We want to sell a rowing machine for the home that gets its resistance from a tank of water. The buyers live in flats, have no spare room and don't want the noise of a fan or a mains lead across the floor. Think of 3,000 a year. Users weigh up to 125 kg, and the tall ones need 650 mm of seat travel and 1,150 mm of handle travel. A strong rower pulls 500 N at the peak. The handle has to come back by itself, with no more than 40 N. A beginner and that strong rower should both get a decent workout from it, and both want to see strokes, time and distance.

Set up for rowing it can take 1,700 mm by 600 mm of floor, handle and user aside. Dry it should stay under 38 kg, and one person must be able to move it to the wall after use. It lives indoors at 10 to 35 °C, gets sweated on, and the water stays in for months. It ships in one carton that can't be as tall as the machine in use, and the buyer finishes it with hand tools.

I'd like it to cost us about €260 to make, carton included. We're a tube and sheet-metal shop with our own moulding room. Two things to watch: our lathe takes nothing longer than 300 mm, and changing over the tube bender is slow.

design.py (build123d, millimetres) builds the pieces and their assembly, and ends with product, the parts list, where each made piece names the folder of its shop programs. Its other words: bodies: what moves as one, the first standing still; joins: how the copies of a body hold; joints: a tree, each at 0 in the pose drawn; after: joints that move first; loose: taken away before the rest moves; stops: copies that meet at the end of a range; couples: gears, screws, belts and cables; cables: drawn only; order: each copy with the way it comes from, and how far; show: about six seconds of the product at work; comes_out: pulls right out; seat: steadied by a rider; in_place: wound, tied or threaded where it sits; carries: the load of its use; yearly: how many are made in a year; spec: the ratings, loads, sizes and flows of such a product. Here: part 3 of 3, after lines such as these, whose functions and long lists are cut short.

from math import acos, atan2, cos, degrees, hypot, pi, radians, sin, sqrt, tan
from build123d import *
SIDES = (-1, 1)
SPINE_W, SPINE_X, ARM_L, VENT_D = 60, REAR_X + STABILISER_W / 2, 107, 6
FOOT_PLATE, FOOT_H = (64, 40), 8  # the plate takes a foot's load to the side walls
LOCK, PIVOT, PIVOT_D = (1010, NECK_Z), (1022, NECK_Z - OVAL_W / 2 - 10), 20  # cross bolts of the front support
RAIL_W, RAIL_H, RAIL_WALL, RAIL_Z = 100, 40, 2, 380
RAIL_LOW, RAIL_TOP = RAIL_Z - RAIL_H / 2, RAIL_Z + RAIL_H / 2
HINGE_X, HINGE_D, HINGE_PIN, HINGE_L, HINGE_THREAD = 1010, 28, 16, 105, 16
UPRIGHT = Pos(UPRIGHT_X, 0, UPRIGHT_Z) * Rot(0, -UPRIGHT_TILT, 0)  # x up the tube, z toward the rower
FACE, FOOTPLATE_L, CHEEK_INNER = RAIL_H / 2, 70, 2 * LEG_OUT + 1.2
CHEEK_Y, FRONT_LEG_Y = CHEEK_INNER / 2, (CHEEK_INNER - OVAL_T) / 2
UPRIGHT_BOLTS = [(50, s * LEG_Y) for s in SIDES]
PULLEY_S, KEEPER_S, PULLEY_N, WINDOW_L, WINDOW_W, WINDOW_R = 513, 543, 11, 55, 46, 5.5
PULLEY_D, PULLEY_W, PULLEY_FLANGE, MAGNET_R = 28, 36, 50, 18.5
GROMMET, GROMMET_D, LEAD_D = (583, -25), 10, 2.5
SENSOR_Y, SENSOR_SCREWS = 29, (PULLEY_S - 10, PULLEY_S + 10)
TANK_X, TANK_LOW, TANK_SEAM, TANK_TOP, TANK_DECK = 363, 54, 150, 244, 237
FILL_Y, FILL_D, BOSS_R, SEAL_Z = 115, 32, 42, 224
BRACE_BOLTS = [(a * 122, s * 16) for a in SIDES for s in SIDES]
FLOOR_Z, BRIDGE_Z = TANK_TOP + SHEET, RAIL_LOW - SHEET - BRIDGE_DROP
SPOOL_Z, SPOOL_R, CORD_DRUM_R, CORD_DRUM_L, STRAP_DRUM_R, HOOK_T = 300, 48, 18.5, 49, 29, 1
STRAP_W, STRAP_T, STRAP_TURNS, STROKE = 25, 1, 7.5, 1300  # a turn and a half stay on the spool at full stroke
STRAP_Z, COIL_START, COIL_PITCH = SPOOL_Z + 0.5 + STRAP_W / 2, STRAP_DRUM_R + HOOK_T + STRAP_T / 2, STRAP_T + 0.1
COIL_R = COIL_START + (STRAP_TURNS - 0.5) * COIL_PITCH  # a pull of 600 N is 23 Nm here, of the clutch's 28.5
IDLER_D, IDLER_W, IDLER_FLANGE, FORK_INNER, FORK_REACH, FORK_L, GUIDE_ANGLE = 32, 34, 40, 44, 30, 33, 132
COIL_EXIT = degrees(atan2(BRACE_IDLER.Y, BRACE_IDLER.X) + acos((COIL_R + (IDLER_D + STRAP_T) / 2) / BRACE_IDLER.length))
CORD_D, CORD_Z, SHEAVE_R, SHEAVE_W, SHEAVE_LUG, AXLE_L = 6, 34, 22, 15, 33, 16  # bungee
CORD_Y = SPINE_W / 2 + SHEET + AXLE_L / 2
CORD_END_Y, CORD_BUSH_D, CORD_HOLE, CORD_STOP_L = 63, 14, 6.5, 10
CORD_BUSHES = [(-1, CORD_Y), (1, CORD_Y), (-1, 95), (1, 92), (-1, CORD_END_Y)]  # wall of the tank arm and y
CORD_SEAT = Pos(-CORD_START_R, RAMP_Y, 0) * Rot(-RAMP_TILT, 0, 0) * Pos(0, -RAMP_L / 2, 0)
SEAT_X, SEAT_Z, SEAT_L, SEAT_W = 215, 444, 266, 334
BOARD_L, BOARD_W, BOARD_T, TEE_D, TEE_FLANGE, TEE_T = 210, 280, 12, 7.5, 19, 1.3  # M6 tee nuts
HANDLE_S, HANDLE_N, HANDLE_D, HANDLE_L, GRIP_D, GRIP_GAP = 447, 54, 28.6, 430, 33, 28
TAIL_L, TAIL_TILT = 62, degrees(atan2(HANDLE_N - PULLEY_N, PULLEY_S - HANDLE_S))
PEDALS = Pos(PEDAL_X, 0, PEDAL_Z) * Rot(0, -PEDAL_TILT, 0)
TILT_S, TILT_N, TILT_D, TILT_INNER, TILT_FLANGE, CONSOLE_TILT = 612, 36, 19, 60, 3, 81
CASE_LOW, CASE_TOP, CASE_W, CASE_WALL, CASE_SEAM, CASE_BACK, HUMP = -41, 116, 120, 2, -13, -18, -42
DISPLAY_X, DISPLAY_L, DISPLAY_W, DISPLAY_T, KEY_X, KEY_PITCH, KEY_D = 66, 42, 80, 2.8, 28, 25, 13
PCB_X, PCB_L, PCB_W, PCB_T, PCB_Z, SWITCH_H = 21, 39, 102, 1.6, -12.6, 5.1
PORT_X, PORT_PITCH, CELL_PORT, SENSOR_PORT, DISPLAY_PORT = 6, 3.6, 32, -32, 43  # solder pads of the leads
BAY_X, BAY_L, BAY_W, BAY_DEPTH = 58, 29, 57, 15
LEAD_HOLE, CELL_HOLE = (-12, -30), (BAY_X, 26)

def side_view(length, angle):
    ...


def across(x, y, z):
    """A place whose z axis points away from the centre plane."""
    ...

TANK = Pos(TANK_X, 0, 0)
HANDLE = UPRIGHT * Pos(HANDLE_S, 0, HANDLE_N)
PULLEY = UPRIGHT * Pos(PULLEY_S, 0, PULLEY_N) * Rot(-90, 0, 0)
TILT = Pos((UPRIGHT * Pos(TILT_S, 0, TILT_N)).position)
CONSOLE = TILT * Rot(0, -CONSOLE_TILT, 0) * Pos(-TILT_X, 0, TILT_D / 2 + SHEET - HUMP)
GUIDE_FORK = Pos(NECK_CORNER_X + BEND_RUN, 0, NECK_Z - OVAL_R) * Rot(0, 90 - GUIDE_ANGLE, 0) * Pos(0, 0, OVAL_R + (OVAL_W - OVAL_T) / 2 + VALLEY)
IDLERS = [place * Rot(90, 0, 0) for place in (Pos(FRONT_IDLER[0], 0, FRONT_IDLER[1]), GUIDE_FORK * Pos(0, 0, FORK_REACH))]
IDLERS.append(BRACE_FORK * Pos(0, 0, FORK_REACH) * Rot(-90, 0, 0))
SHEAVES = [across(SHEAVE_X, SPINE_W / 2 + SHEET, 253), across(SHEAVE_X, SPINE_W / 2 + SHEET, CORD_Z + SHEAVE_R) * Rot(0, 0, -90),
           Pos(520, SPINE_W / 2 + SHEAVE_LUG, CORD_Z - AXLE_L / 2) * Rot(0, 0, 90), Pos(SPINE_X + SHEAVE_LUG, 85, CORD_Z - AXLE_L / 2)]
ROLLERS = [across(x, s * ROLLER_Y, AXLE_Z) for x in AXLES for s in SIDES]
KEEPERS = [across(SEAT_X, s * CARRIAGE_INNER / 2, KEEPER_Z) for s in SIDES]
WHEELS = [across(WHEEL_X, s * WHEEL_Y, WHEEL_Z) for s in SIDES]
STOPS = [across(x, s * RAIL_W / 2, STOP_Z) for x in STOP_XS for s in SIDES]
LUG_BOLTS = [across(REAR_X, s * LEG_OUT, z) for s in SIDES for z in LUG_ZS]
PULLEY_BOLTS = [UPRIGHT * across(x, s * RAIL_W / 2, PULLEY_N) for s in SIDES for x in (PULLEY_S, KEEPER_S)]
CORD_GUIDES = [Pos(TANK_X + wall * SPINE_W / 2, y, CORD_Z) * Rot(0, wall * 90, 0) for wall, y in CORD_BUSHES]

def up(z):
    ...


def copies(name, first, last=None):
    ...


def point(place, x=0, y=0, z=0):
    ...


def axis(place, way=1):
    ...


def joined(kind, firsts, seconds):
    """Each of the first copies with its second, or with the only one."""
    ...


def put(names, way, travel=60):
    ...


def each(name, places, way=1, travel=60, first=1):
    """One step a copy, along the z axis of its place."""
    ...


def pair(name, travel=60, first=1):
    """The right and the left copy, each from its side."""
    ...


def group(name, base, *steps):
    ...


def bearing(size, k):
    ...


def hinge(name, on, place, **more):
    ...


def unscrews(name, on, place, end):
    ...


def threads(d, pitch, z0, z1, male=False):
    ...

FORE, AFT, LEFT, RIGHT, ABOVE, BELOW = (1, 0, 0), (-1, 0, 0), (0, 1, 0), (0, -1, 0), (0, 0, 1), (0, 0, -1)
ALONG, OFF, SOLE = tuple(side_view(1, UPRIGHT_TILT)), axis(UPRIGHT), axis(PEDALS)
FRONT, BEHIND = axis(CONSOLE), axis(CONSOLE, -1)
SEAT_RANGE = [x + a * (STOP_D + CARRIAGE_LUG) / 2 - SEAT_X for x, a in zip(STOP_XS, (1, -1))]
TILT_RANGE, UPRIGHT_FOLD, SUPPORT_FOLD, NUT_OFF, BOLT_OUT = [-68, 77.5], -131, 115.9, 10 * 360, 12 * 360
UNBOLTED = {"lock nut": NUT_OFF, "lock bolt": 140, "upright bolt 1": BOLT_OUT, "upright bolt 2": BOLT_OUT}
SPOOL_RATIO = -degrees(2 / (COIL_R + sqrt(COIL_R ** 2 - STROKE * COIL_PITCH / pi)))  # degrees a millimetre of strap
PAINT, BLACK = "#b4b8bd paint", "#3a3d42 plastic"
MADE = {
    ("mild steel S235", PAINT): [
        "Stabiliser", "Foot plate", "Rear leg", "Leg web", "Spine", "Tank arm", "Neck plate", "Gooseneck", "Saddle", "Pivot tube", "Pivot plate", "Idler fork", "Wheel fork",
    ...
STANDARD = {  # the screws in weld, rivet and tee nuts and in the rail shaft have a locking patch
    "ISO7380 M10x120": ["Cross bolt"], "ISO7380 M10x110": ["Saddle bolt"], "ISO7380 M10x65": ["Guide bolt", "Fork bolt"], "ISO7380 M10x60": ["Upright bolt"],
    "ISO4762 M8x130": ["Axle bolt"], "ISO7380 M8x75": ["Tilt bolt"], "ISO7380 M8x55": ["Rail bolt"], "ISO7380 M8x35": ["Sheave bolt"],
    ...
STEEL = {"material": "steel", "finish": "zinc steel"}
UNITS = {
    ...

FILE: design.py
    "Fork nut": {"bought": "square weld nut DIN 928 M10", "material": "mild steel S235", "finish": PAINT, "threads": threads(10, 1.5, 0, 8)},
    "Rivet nut M8": {"bought": "blind rivet nut M8, flush head", **STEEL, "threads": threads(8, 1.25, 0, 15)},
    "Foot rivet nut": {"bought": "blind rivet nut M8, flat head, for a grip of 3 to 5.5", **STEEL, "threads": threads(8, 1.25, -18, 1)},
    "Rivet nut M6": {"bought": "blind rivet nut M6, flush head", **STEEL, "threads": threads(6, 1, 0, 13)},

    "Tee nut": {"bought": "pronged tee nut DIN 1624 M6 x 9", **STEEL, "threads": threads(6, 1, -9, TEE_T)},
    "Levelling foot": {"bought": "levelling foot 36, M8 x 25", "material": "steel", "finish": "black rubber", "grams": 25, "threads": threads(8, 1.25, FOOT_H, FOOT_H + 25, True)},
    "Bronze bush": {"bought": "sintered flanged bush 20 x 24 x 12", "material": "sintered bronze", "finish": "bronze"},
    "Thrust washer": {"bought": "nylon thrust washer 20 x 30 x 1.5", "material": "PA6", "finish": "white plastic"},
    "Clutch": {"bought": "one-way roller clutch bearing HF2016", "material": "bearing steel 100Cr6", "finish": "steel"},
    "Needle bearing": {"bought": "needle bearing HK2010", "material": "bearing steel 100Cr6", "finish": "steel"},
    "Spring pin": {"bought": "spring pin ISO 8752 6 x 30", "material": "spring steel", "finish": "blackened steel"},
    "Bridge pin": {"bought": "spring pin ISO 8752 4 x 6", "material": "spring steel", "finish": "blackened steel"},
    "Shaft seal": {"bought": "radial shaft seal 20 x 35 x 7, silicone VMQ", "material": "silicone", "finish": "black rubber"},
    "Grommet": {"bought": "rubber grommet for a 10 hole", "material": "rubber", "finish": "black rubber"},
    "Strap coil": {"bought": "polyester webbing 25 x 1 with a loop-faced tail, wound", "material": "fabric", "finish": "#26282b plastic"},
    "Hook pad": {"bought": "self-adhesive hook tape 25 wide", "material": "fabric", "finish": "#26282b plastic"},
    "Hook tape": {"bought": "sew-on hook tape 50 wide", "material": "fabric", "finish": "#26282b plastic"},
    "Buckle": {"bought": "welded wire loop 4 mm, for 50 mm webbing", **STEEL},
    "Reed sensor": {"bought": "two reed switches in one holder, with a three-core lead", "material": "ABS", "finish": BLACK},
    "Display": {"bought": "segment LCD module 88 x 48, I2C, 3 V", "material": "glass", "finish": "#aab5a0 plastic"},
    "Cell holder": {"bought": "battery holder 2 x AAA, with leads", "material": "ABS", "finish": BLACK},
}

def strap_run(across_strap):
    """One strand of the pull strap, from the coil round the three idlers and the pulley to the handle."""
    r, pulley, out = (IDLER_D + STRAP_T) / 2, (PULLEY_D + STRAP_T) / 2, Vector(1, 0, 0).rotate(Axis.Z, COIL_EXIT)
    slant = out.cross(Vector(ABOVE))
    saddle, guide, brace = (place.position for place in IDLERS)
    flat, high = Vector(0, across_strap, 0), Vector(0, 0, across_strap)
    tail = HANDLE * Rot(0, TAIL_TILT, 0)
    run = [(Vector(TANK_X, 0, STRAP_Z) + out * COIL_R + high, slant), (brace - out * r + high, slant),
           (brace - (0, r, 0) + high, FORE), (guide + (0, 0, r) + flat, FORE), (saddle - (0, 0, r) + flat, FORE), (saddle - Vector(OFF) * r + flat, ALONG)]
    over = [(Vector(point(UPRIGHT, PULLEY_S, 0, PULLEY_N)) + side_view(pulley, a) + flat, side_view(1, a + 90)) for a in (-45, 20, 90)]
    start = ["spool", (TANK_X + COIL_START, 0, STRAP_Z + across_strap), LEFT]
    end = ["handle", point(tail, TAIL_L, across_strap, (HANDLE_D + STRAP_T) / 2), tuple(-tail.x_axis.direction)]
    return [start, *[[body, tuple(p), tuple(way)] for body, points in (("frame", run), ("upright", over)) for p, way in points], end]


def bungee_run():
    """From its stop in the spool to its stop on the tank arm: 1650 long when free, 1900 as fitted, for about 11 to 35 N at the handle."""
    (x, _, top), (_, _, low), (front, y1, _), (rear, y2, _) = (point(place) for place in SHEAVES)
    r, drum = SHEAVE_R, CORD_DRUM_R + CORD_D / 2
    seat = TANK * up(SPOOL_Z) * CORD_SEAT
    wrap = [TANK * up(top + r + 0.6 * k ** 2) * Rot(0, 0, 90 - 45 * k) * Rot(-4 * k, 0, 0) for k in range(5, -1, -1)]  # it levels out toward the first sheave
    run = [*[(point(place, drum), tuple(place.y_axis.direction)) for place in wrap],
           ((x, CORD_Y, top + r), AFT), ((x - r, CORD_Y, top), BELOW), ((x - r, CORD_Y, low), BELOW), ((x, CORD_Y, CORD_Z), FORE),
           ((front, y1 - r, CORD_Z), FORE), ((front + r, y1, CORD_Z), LEFT), ((front, y1 + r, CORD_Z), AFT),
           *[((TANK_X + wall * SPINE_W / 2, y, CORD_Z), AFT) for wall, y in reversed(CORD_BUSHES[2:4])],
           ((rear, y2 + r, CORD_Z), AFT), ((rear - r, y2, CORD_Z), RIGHT), ((rear, y2 - r, CORD_Z), FORE), ((TANK_X + SPINE_W / 2 + CORD_STOP_L, CORD_END_Y, CORD_Z), FORE)]
    return [["spool", point(seat, z=z), axis(seat, -1)] for z in (CORD_STOP_L, 0)] + [["frame", p, way] for p, way in run]


def inside(x, y, z, way):
    return ["console", point(CONSOLE, x, y, z), way]


def leads():
    """The sensor's three-core lead, the cells' two wires and the display's four, each to its pad on the board."""
    bay, glass, down = HUMP + BAY_DEPTH, -CASE_WALL - DISPLAY_T, tuple(-CONSOLE.x_axis.direction)
    rise = [((PULLEY_S + 15, SENSOR_Y, 6 - FACE), ALONG), ((*GROMMET, FACE - 6), OFF), ((*GROMMET, FACE + 3), OFF), ((TILT_S - 12, -44, TILT_N), ALONG)]
    runs = [(LEAD_D, "black rubber", [["upright", point(UPRIGHT, *p), way] for p, way in rise] + [
        inside(LEAD_HOLE[0] - 2, -38, HUMP - 12, LEFT), inside(*LEAD_HOLE, HUMP, FRONT), inside(*LEAD_HOLE, HUMP + 6, FRONT),
        inside(PORT_X + PORT_PITCH, SENSOR_PORT, PCB_Z, FRONT)])]
    runs += [(1, finish, [inside(CELL_HOLE[0] + s, CELL_HOLE[1] + 0.6, bay, FRONT), inside(CELL_HOLE[0] - 8, CELL_HOLE[1] + s, bay + 6, down), inside(PORT_X + k * PORT_PITCH, CELL_PORT, PCB_Z, FRONT)])
             for k, (s, finish) in enumerate(zip(SIDES, ("red plastic", "black plastic")))]
    runs += [(1, "grey plastic", [inside(DISPLAY_X - DISPLAY_L / 2, 30 + 2 * k, glass, BEHIND), inside(PCB_X + PCB_L / 2 + 2, 30 + 2 * k, PCB_Z, BEHIND),
                                  inside(PORT_X + k * PORT_PITCH, DISPLAY_PORT, PCB_Z, FRONT)]) for k in range(4)]
    return [{"d": d, "finish": finish, "through": run} for d, finish, run in runs]


def stroke(seat, pull, spun):
    idler, sheave = degrees(2 * pull / IDLER_D), pull * SPOOL_RATIO * (CORD_DRUM_R + CORD_D / 2) / SHEAVE_R
    return {"seat": seat, "handle": pull, "impeller": spun * SPOOL_RATIO, "pulley": -degrees(2 * pull / PULLEY_D), "idler 1": idler, "idler 2": -idler, "idler 3": idler,
            **{f"sheave {k}": -way * share * sheave for k, (way, share) in enumerate(((1, 0.85), (1, 0.75), (-1, 0.45), (-1, 0.15)), 1)}}


def idler_steps(k):
    place, way = IDLERS[k - 1], (FORE, axis(GUIDE_FORK), RIGHT)[k - 1]
    spacers = copies("Saddle spacer", 2) if k == 1 else copies("Fork spacer", 2 * k - 3, 2 * k - 2)
    return [group(f"idler {k}", f"Idler-{k}", put(bearing(6000, 2 * k - 1), axis(place, -1)), put(f"Idler core-{k}", axis(place)), put(bearing(6000, 2 * k), axis(place))),
            *[put(names, way) if k < 3 else {"put": names, "path": [(-70, 0, 0), (0, 0, 120)]} for names in ([f"@idler {k}"], spacers[:1], spacers[1:])],
            *[put(f"Idler nut-{k}", LEFT)] * (k < 3),
            put(("Saddle bolt-1", "Guide bolt-1", "Fork bolt-1")[k - 1], axis(place), 130)]


def axle_steps(k):
    steps = []
    for j in (2 * k - 1, 2 * k):
        out = axis(ROLLERS[j - 1])
        steps += [group(f"roller {j}", f"Seat roller-{j}", put(bearing(608, 2 * j - 1), axis(ROLLERS[j - 1], -1)), put(f"Short spacer-{j + 4}", out),
                        put(bearing(608, 2 * j), out)), put(f"Short spacer-{j}", BELOW, 120), {"put": [f"@roller {j}"], "path": [tuple(Vector(out) * -10), (0, 0, -120)]}]
    return [*steps, put(f"Long spacer-{k}", BELOW, 120), put(f"Axle bolt-{k}", RIGHT, 150), put(f"Axle nut-{k}", LEFT)]


def fittings(k):
    """Plates, caps and feet of a stabiliser."""
    return [put(copies("Foot plate", 2 * k - 1, 2 * k), BELOW), *pair("End cap", first=2 * k - 1), *[put(copies(name, 2 * k - 1, 2 * k), BELOW) for name in ("Foot rivet nut", "Foot nut", "Levelling foot")]]


product = {
    "name": "Water rowing machine",
    "yearly": 3000,
    "pieces": {
        **{name: {"folder": name.lower().replace(" ", "_"), "material": material, "finish": finish} for (material, finish), names in MADE.items() for name in names},
        **{name: {"bought": size} for size, names in STANDARD.items() for name in names},
        **UNITS},
    "bodies": {
        "frame": [],
        "front support": ["Stabiliser-2", "Right front leg-1", "Left front leg-1", "Cheek bracket-1", "Pedal tube-1", "Pedal shaft-1", "Cross bolt-1", "Cross nut-1",
                          *[c for name in ("Weld nut M10", "Pedal lug", "Rack", "Rack gusset", "Pedal", "Foot strap", "Hook tape", "Buckle", "Pull ring", "Pedal washer", "Lock washer", "Cap nut")
                            for c in copies(name, 2)],
                          *[c for name in ("Foot plate", "End cap", "Foot rivet nut", "Foot nut", "Levelling foot") for c in copies(name, 3, 4)]],
        "upright": [*[f"{name}-1" for name in ("Upright", "Heel plate", "Hinge fork", "Console fork", "Rail shaft", "Pulley core", "Reed sensor", "Grommet", "Handle holder", "Tilt bolt", "Tilt nut")],
                    *[c for name in ("Upright sleeve", "Hinge washer", "Hinge screw", "Pulley spacer", "Pulley bolt", "Pulley nut", "Sensor screw", "Rivet nut M6", "Holder washer", "Holder screw")
                      for c in copies(name, 2)], *copies("Pulley washer", 4), *copies("Inner ring 608", 9, 10), "Rail plug-2"],
        "lock bolt": ["Cross bolt-2"], "lock nut": ["Cross nut-2"], **{f"upright bolt {k}": [f"Upright bolt-{k}"] for k in (1, 2)},
        "seat": ["Carriage-1", "Seat-1", "Seat board-1", *copies("Tee nut", 4), *copies("Seat screw", 4), *copies("Inner ring 608", 8), *copies("Short spacer", 8),
                 *copies("Axle sleeve", 5, 6), *[c for name in ("Long spacer", "Axle bolt", "Axle nut", "Keeper bolt", "Keeper nut") for c in copies(name, 2)]],
        **{f"roller {k}": [f"Seat roller-{k}", *copies("Outer ring 608", 2 * k - 1, 2 * k)] for k in range(1, 5)},
        **{f"keeper {k}": [f"Keeper roller-{k}"] for k in (1, 2)},
        "handle": ["Handle tube-1", "Strap loop-1", *copies("Grip", 2), *copies("Handle plug", 2)],
        "pulley": ["Strap pulley-1", "Magnet-1", *copies("Outer ring 608", 9, 10)],
        **{f"idler {k}": [f"Idler-{k}", *copies("Outer ring 6000", 2 * k - 1, 2 * k)] for k in range(1, 4)},
        "spool": ["Spool-1", "Spool sleeve-1", "Hook pad-1", "Strap coil-1", "Cord stop-1", "Clutch-1", *copies("Needle bearing", 2)],
        "impeller": ["Impeller-1", "Impeller shaft-1", "Collar-1", "Spring pin-1"],
        **{f"sheave {k}": [f"Sheave-{k}"] for k in range(1, 5)},
        **{f"wheel {k}": [f"Wheel-{k}"] for k in (1, 2)},
        "console": [*[f"{name}-1" for name in ("Tilt tube", "Console plate", "Console front", "Console back", "Ledge", "Keypad", "Display", "Board", "Cell holder", "Battery lid", "Cable tie")],
                    *[c for name in ("Tilt bush", "Plate screw", "Brass insert", "Ledge screw", "Lid insert", "Lid screw", "Cell") for c in copies(name, 2)], *copies("Case screw", 4), *copies("Board screw", 4)],
        "plug": ["Fill plug-1"]},
    "joins": [  # MIG fillets, whose beads are not drawn; the nuts are projection-welded
        *joined("weld", ["Spine-1", *copies("Rear leg", 2), *copies("Wheel fork", 2), "Sheave lug-4"], "Stabiliser-1"),
        *joined("weld", [*copies("Tank arm", 2), "Neck plate-1", *copies("Sheave lug", 2, 3)], "Spine-1"),
        *joined("weld", copies("Rear leg", 2), "Leg web-1"), ["Sheave lug-1", "Rear leg-2", "weld"],
        *[j for c in ("Neck plate-1", "Saddle-1", *copies("Pivot tube", 2), "Idler fork-1") for j in joined("weld", copies("Gooseneck", 2), c)],
        *joined("weld", copies("Foot plate", 4), [c for c in copies("Stabiliser", 2) for _ in SIDES]),
        *[j for c in (copies("Gooseneck", 2), "Pivot tube-1") for j in joined("weld", copies("Pivot plate", 2), c)],
        *joined("weld", copies("Weld nut M8", 4), "Saddle-1"),
        *[j for c in ("Stabiliser-2", "Cheek bracket-1", copies("Pedal lug", 2)) for j in joined("weld", ["Right front leg-1", "Left front leg-1"], c)],
        *joined("weld", copies("Weld nut M10", 2), "Cheek bracket-1"), *joined("weld", copies("Rack gusset", 2), copies("Rack", 2)),
        *joined("weld", copies("Pedal lug", 2) + copies("Rack", 2) + copies("Rack gusset", 2), "Pedal tube-1"),
        *joined("weld", [*copies("Rail lug", 2), *copies("Rail sleeve", 4), "Hinge tube-1"], "Rail-1"),
        *joined("weld", ["Heel plate-1", "Hinge fork-1", "Console fork-1", *copies("Upright sleeve", 2)], "Upright-1"),
        *joined("weld", [*copies("Brace side", 2), "Bush housing-1"], "Brace band-1"), *joined("weld", ["Brace side-2", "Fork nut-1"], "Idler fork-2"),
        ["Bush housing-2", "Bridge-1", "weld"], ["Tilt tube-1", "Console plate-1", "weld"],
        # The rivet nuts are upset behind the wall; that bulge is not drawn
        *joined("crimp", copies("Foot rivet nut", 4) + copies("Rivet nut M8", 12), [c for c in copies("Stabiliser", 2) + copies("Rear leg", 2) for _ in SIDES] + ["Rail-1"] * 8),
        *joined("crimp", copies("Rivet nut M6", 2), "Upright-1"),
        *joined("press", copies("End cap", 4), [c for c in copies("Stabiliser", 2) for _ in SIDES]),
        *joined("press", copies("Arm plug", 2) + copies("Rail plug", 2), copies("Tank arm", 2) + ["Rail-1", "Upright-1"]),
        *joined("press", copies("Grip", 2) + copies("Handle plug", 2), "Handle tube-1"),
        ["Strap loop-1", "Handle tube-1", "tie"],  # sewn to itself round the tube
        *joined("press", copies("Outer ring 608", 10), [c for c in copies("Seat roller", 4) + ["Strap pulley-1"] for _ in SIDES]),
        *joined("press", copies("Outer ring 6000", 6), [c for c in copies("Idler", 3) for _ in SIDES]),
        *joined("press", ["Clutch-1", *copies("Needle bearing", 2)], "Spool sleeve-1"), *joined("press", copies("Bronze bush", 2), copies("Bush housing", 2)),
        *joined("press", ["Impeller shaft-1", "Collar-1"], "Spring pin-1"), ["Magnet-1", "Strap pulley-1", "press"], ["Shaft seal-1", "Upper shell-1", "press"],
        *[j for c in ("Bridge-1", "Brace band-1") for j in joined("press", copies("Bridge pin", 2), c)],
        *joined("press", copies("Brass insert", 2) + copies("Lid insert", 2), "Console back-1"),  # knurled, and melted in
        *joined("press", copies("Tee nut", 4), "Seat board-1"),  # their prongs bite into the board
        ["Cable tie-1", "Console back-1", "tie"], ["Grommet-1", "Upright-1", "snap"], *joined("snap", copies("Cord bush", 5), "Tank arm-2"),
        *joined("overmould", ["Impeller-1", "Spool-1", "Seat-1"], ["Impeller shaft-1", "Spool sleeve-1", "Seat board-1"]),
        *joined("glue", copies("Pad", 4) + ["Display-1", "Cell holder-1"], ["Spine-1"] * 2 + copies("Tank arm", 2) + ["Console front-1", "Console back-1"]),
        ["Hook pad-1", "Spool-1", "glue"], ["Strap coil-1", "Hook pad-1", "tie"],  # wound on, its tail held by the hooks
        *joined("sew", copies("Hook tape", 2), copies("Foot strap", 2)),
        *[j for name in ("Pull ring", "Buckle") for j in joined("tie", copies("Foot strap", 2), copies(name, 2))],  # sewn into the strap's ends
        *joined("tie", copies("Foot strap", 2), copies("Pedal", 2))],  # threaded through two slots
    "joints": [
        # The front end is lifted for this fold, and the machine tips on its rear wheels
        hinge("front support", "frame", across(PIVOT[0], CHEEK_Y, PIVOT[1]), range=[0, SUPPORT_FOLD], after=UNBOLTED, lifted=True, holds_by=["Cross bolt-2", "Pivot tube-2"]),
        # For the carton, console, holder and seat come off, and the upright goes on 4 degrees to lie level
        hinge("upright", "frame", across(HINGE_X, RAIL_W / 2, RAIL_Z), range=[UPRIGHT_FOLD, 0], after={**UNBOLTED, "seat": SEAT_RANGE[0], "console": TILT_RANGE[1]},
              holds_by=["Upright bolt-1", "Hinge fork-1"]),
        {"name": "lock bolt", "type": "slide", "on": "front support", "moves": "lock bolt", "at": (LOCK[0], 0, LOCK[1]), "axis": RIGHT, "range": [0, UNBOLTED["lock bolt"]],
         "after": {"lock nut": NUT_OFF}, "comes_out": True},
        unscrews("lock nut", "lock bolt", across(LOCK[0], CHEEK_Y, LOCK[1]), NUT_OFF),
        *[unscrews(f"upright bolt {k}", "front support", UPRIGHT * Pos(x, y, 0), BOLT_OUT) for k, (x, y) in enumerate(UPRIGHT_BOLTS, 1)],
        {"name": "seat", "type": "slide", "on": "frame", "moves": "seat", "at": (SEAT_X, 0, RAIL_TOP), "axis": FORE, "range": SEAT_RANGE},
        *[hinge(f"roller {k}", "seat", place) for k, place in enumerate(ROLLERS, 1)],
        *[hinge(f"keeper {k}", "seat", place) for k, place in enumerate(KEEPERS, 1)],
        # The handle lies in its holder; once out, it is free on its strap and follows the hands
        {"name": "handle", "type": "slide", "on": "frame", "moves": "handle", "at": point(HANDLE), "axis": AFT, "range": [0, STROKE], "loose": True},
        hinge("pulley", "upright", PULLEY),
        *[hinge(f"idler {k}", "frame", place) for k, place in enumerate(IDLERS, 1)],
        hinge("impeller", "frame", TANK * up(FLOOR_Z)),
        hinge("spool", "frame", TANK * up(SPOOL_Z)),
        *[hinge(f"sheave {k}", "frame", place) for k, place in enumerate(SHEAVES, 1)],
        *[hinge(f"wheel {k}", "frame", place) for k, place in enumerate(WHEELS, 1)],
        hinge("console", "upright", TILT * Rot(-90, 0, 0), range=TILT_RANGE, holds_by=["Tilt bush-1", "Console fork-1"]),
        {"name": "plug", "type": "slide", "on": "frame", "moves": "plug", "at": (TANK_X, FILL_Y, TANK_DECK), "axis": ABOVE, "range": [0, 40], "loose": True}],
    "stops": [{"joint": "seat", "at": end, "between": ["Carriage-1", stop]} for end, stop in zip(SEAT_RANGE, ("Seat stop-1", "Seat stop-3"))],
    "couples": [
        *[{"follows": f"roller {k}", "drive": "seat", "between": [f"Seat roller-{k}", "Rail-1"], "friction": True} for k in range(1, 5)],
        {"follows": "spool", "drive": "handle", "ratio": SPOOL_RATIO, "cable": True}],
    "cables": [  # Strap coil, these ten strands and Strap loop are one length of 25 mm webbing
        *[{"d": STRAP_W / 10, "finish": "#26282b plastic", "through": strap_run(STRAP_W * (k - 4.5) / 10)} for k in range(10)],
        {"d": CORD_D, "finish": "black rubber", "through": bungee_run()},
        *leads()],  # the sensor's lead has a plug and socket under the console
    # Each weldment is welded and coated before anything is fitted to it; impeller, spool and seat are moulded round their inserts;
    # the strap and the bungee are threaded, and the leads soldered, as the pieces that carry them go in
    "order": [
        {"put": ["Stabiliser-1"]}, put("Spine-1", FORE), *pair("Tank arm"), put("Neck plate-1", FORE), put(copies("Gooseneck", 2), FORE), put(copies("Pivot plate", 2), BELOW, 90),
        put(copies("Pivot tube", 2), RIGHT, 100),
        group("saddle", "Saddle-1", put(copies("Weld nut M8", 4), BELOW)), put("@saddle", ABOVE), put("Idler fork-1", axis(GUIDE_FORK)),
        put(copies("Rear leg", 2), ABOVE), put("Leg web-1", AFT), put(copies("Wheel fork", 2), AFT),
        *[put(f"Sheave lug-{k}", way) for k, way in enumerate((FORE, LEFT, LEFT, FORE), 1)],
        *fittings(1), *pair("Arm plug"), *each("Rivet nut M8", LUG_BOLTS),
        *[step for k in (1, 2) for step in (group(f"wheel {k}", f"Wheel-{k}", put(f"Wheel sleeve-{k}", LEFT)), put(f"@wheel {k}", AFT))], *pair("Wheel bolt"), *each("Wheel nut", WHEELS, -1),
        *[put(f"{name}-{k}", axis(place)) for k, place in enumerate(SHEAVES, 1) for name in ("Axle sleeve", "Sheave", "Sheave washer", "Sheave bolt")], *each("Sheave nut", SHEAVES, -1),
        *each("Cord bush", CORD_GUIDES, travel=20), put("Cord stop-2", FORE, 20), *idler_steps(1), *idler_steps(2), put(copies("Pad", 4), ABOVE),
        group("impeller", "Impeller shaft-1", put("Impeller-1", BELOW)),
        group("brace", "Brace band-1", put("Bush housing-1", BELOW), *pair("Brace side"),
              group("brace fork", "Idler fork-2", put("Fork nut-1", BELOW)), put("@brace fork", RIGHT, 25), put("Bronze bush-1", ABOVE), *idler_steps(3)),
        group("spool", "Spool sleeve-1", put("Spool-1", ABOVE, 100), put("Clutch-1", ABOVE), put("Needle bearing-1", BELOW), put("Needle bearing-2", ABOVE),
              put("Cord stop-1", ABOVE), *[{"put": [name], "in_place": "wound"} for name in ("Hook pad-1", "Strap coil-1")]),
        group("bridge", "Bridge-1", put("Bush housing-2", ABOVE), put("Bronze bush-2", BELOW), put(copies("Bridge pin", 2), BELOW)),
        group("tank", "Lower shell-1", put("Ring seal-1", ABOVE), put("@impeller", ABOVE, 100), put("Upper shell-1", ABOVE, 220),
              put(copies("Tank washer", 12), ABOVE), put(copies("Tank screw", 12), ABOVE), put(copies("Tank washer", 13, 24), BELOW, 12),
              put(copies("Tank nut", 12), BELOW, 12), put("Shaft seal-1", ABOVE, 150), put("@brace", ABOVE, 150), put(copies("Boss screw", 4), ABOVE, 150),
              put("Thrust washer-1", ABOVE, 150), put("Collar-1", ABOVE, 150), {"put": ["Spring pin-1"], "path": [(-45, 0, 0), (0, 0, 150)]},
              put("Thrust washer-2", ABOVE, 150), put("@spool", ABOVE, 150), put("Thrust washer-3", ABOVE), put("@bridge", ABOVE), put("Fill plug-1", ABOVE)),
        put("@tank", RIGHT, 550),
        group("cushion", "Seat board-1", put(copies("Tee nut", 4), ABOVE), put("Seat-1", ABOVE)),
        group("carriage", "Carriage-1", put("@cushion", ABOVE), put(copies("Seat screw", 4), BELOW, 120), *axle_steps(1), *axle_steps(2), *each("Axle sleeve", KEEPERS, -1, 30, 5), *each("Keeper roller", KEEPERS, -1, 30),
              *each("Keeper bolt", KEEPERS, -1, 35), *pair("Keeper nut")),

        group("rail", "Rail-1", put(copies("Rail lug", 2) + copies("Rail sleeve", 4), BELOW), put("Hinge tube-1", FORE), *each("Rivet nut M8", STOPS, first=9), put(copies("Rivet nut M8", 5, 8), BELOW),
              put("@carriage", FORE, 950), *each("Short spacer", STOPS, first=9), *[step for name in ("Seat stop", "Stop washer", "Stop screw") for step in each(name, STOPS)],
              *pair("Hinge bush"), put("Rail shaft-1", RIGHT, 120), put("Rail plug-1", AFT)),
        put("@rail", ABOVE, 100), put(copies("Rail bolt", 4), ABOVE, 70), *each("Lug washer", LUG_BOLTS), *each("Lug screw", LUG_BOLTS),
        *[{"put": [f"Brace screw-{k}"], "path": [(0, 0, -50), (0, 8 * y, 0)]} for k, (x, y) in enumerate(BRACE_BOLTS, 1)],
        group("front support", "Stabiliser-2", put(["Right front leg-1", "Left front leg-1"], ABOVE),
              group("cheeks", "Cheek bracket-1", put(copies("Weld nut M10", 2), axis(UPRIGHT, -1))), put("@cheeks", AFT, 150),
              *pair("Pedal lug"), put("Pedal tube-1", RIGHT, 200), *pair("Rack gusset"), put(copies("Rack", 2), axis(PEDALS, -1)), *fittings(2)),
        put("@front support", FORE, 150), put(copies("Cross bolt", 2), RIGHT, 130), put(copies("Cross nut", 2), LEFT),
        group("pulley", "Strap pulley-1", put("Magnet-1", LEFT), put(bearing(608, 9), RIGHT), put("Pulley core-1", LEFT), put(bearing(608, 10), LEFT)),
        group("upright", "Upright-1", put("Heel plate-1", tuple(-Vector(ALONG)), 90), put(copies("Upright sleeve", 2), axis(UPRIGHT, -1)), put(["Hinge fork-1", "Console fork-1"], OFF), put(copies("Rivet nut M6", 2), OFF), put("Grommet-1", OFF),
              put("Reed sensor-1", ALONG, 160), put(copies("Sensor screw", 2), axis(UPRIGHT, -1)), put(copies("Pulley spacer", 2), ALONG, 160), put("@pulley", OFF),
              *each("Pulley washer", PULLEY_BOLTS), put(copies("Pulley bolt", 2), RIGHT, 130), put(copies("Pulley nut", 2), LEFT), put("Rail plug-2", ALONG),
              put("Handle holder-1", OFF), put(copies("Holder washer", 2), OFF), put(copies("Holder screw", 2), OFF)),
        put("@upright", ALONG, 120), *pair("Hinge washer"), *pair("Hinge screw"), put(copies("Upright bolt", 2), OFF, 70),
        group("handle", "Handle tube-1", put("Strap loop-1", RIGHT, 250), *pair("Grip", 220), *pair("Handle plug")), put("@handle", AFT, 100),
        put("Pedal shaft-1", RIGHT, 330),
        *[step for k, s in enumerate(SIDES, 1) for step in (
            group(f"pedal {k}", f"Pedal-{k}", put([f"Pull ring-{k}", f"Buckle-{k}"], SOLE), *[{"put": [f"{name}-{k}"], "in_place": "threaded"} for name in ("Foot strap", "Hook tape")]),
            put(f"@pedal {k}", (0, s, 0), 150))],
        *pair("Pedal washer"), *pair("Lock washer"), *pair("Cap nut"),
        group("case back", "Console back-1", put(copies("Brass insert", 2) + copies("Lid insert", 2), BEHIND), put("Cable tie-1", FRONT), put("Cell holder-1", BEHIND), put(copies("Cell", 2), BEHIND),
              put("Battery lid-1", BEHIND), put(copies("Lid screw", 2), BEHIND)),
        group("tilt plate", "Console plate-1", put("Tilt tube-1", BEHIND), *pair("Tilt bush")),
        group("console", "Console front-1", put("Ledge-1", FRONT), put(copies("Ledge screw", 2), BEHIND), put(["Display-1", "Keypad-1"], BEHIND), put("Board-1", BEHIND),
              put(copies("Board screw", 4), BEHIND), put("@case back", BEHIND), put(copies("Case screw", 4), BEHIND), put("@tilt plate", BEHIND), put(copies("Plate screw", 2), BEHIND)),
        put("@console", OFF), put("Tilt bolt-1", RIGHT, 90), put("Tilt nut-1", LEFT)],
    "show": [
        {"move": stroke(480, 0, 0), "seconds": 1},
        {"move": stroke(-80, 1150, 1150), "seconds": 1.5},
        {"move": stroke(480, 0, 1900), "seconds": 2},  # the bungee rewinds the strap, the impeller coasts on
        {"move": stroke(-80, 1150, 3050), "seconds": 1.5}],
    "carries": [{"on": ["Seat-1"], "newtons": 1400}],
    "seat": "Seat-1",
    "spec": {"size": [1530, 510, 955], "grams": 33000, "volts": 3,
             "loads": [{"on": "Strap pulley-1", "newtons": 1100, "way": tuple(side_view(1, 205))},  # both runs of the strap, at a pull of 600 N
                       *[{"on": pedal, "newtons": 450, "way": axis(PEDALS, -1)} for pedal in copies("Pedal", 2)],
                       {"joint": "impeller", "newton_metres": round(0.6 * COIL_R)}]},
}
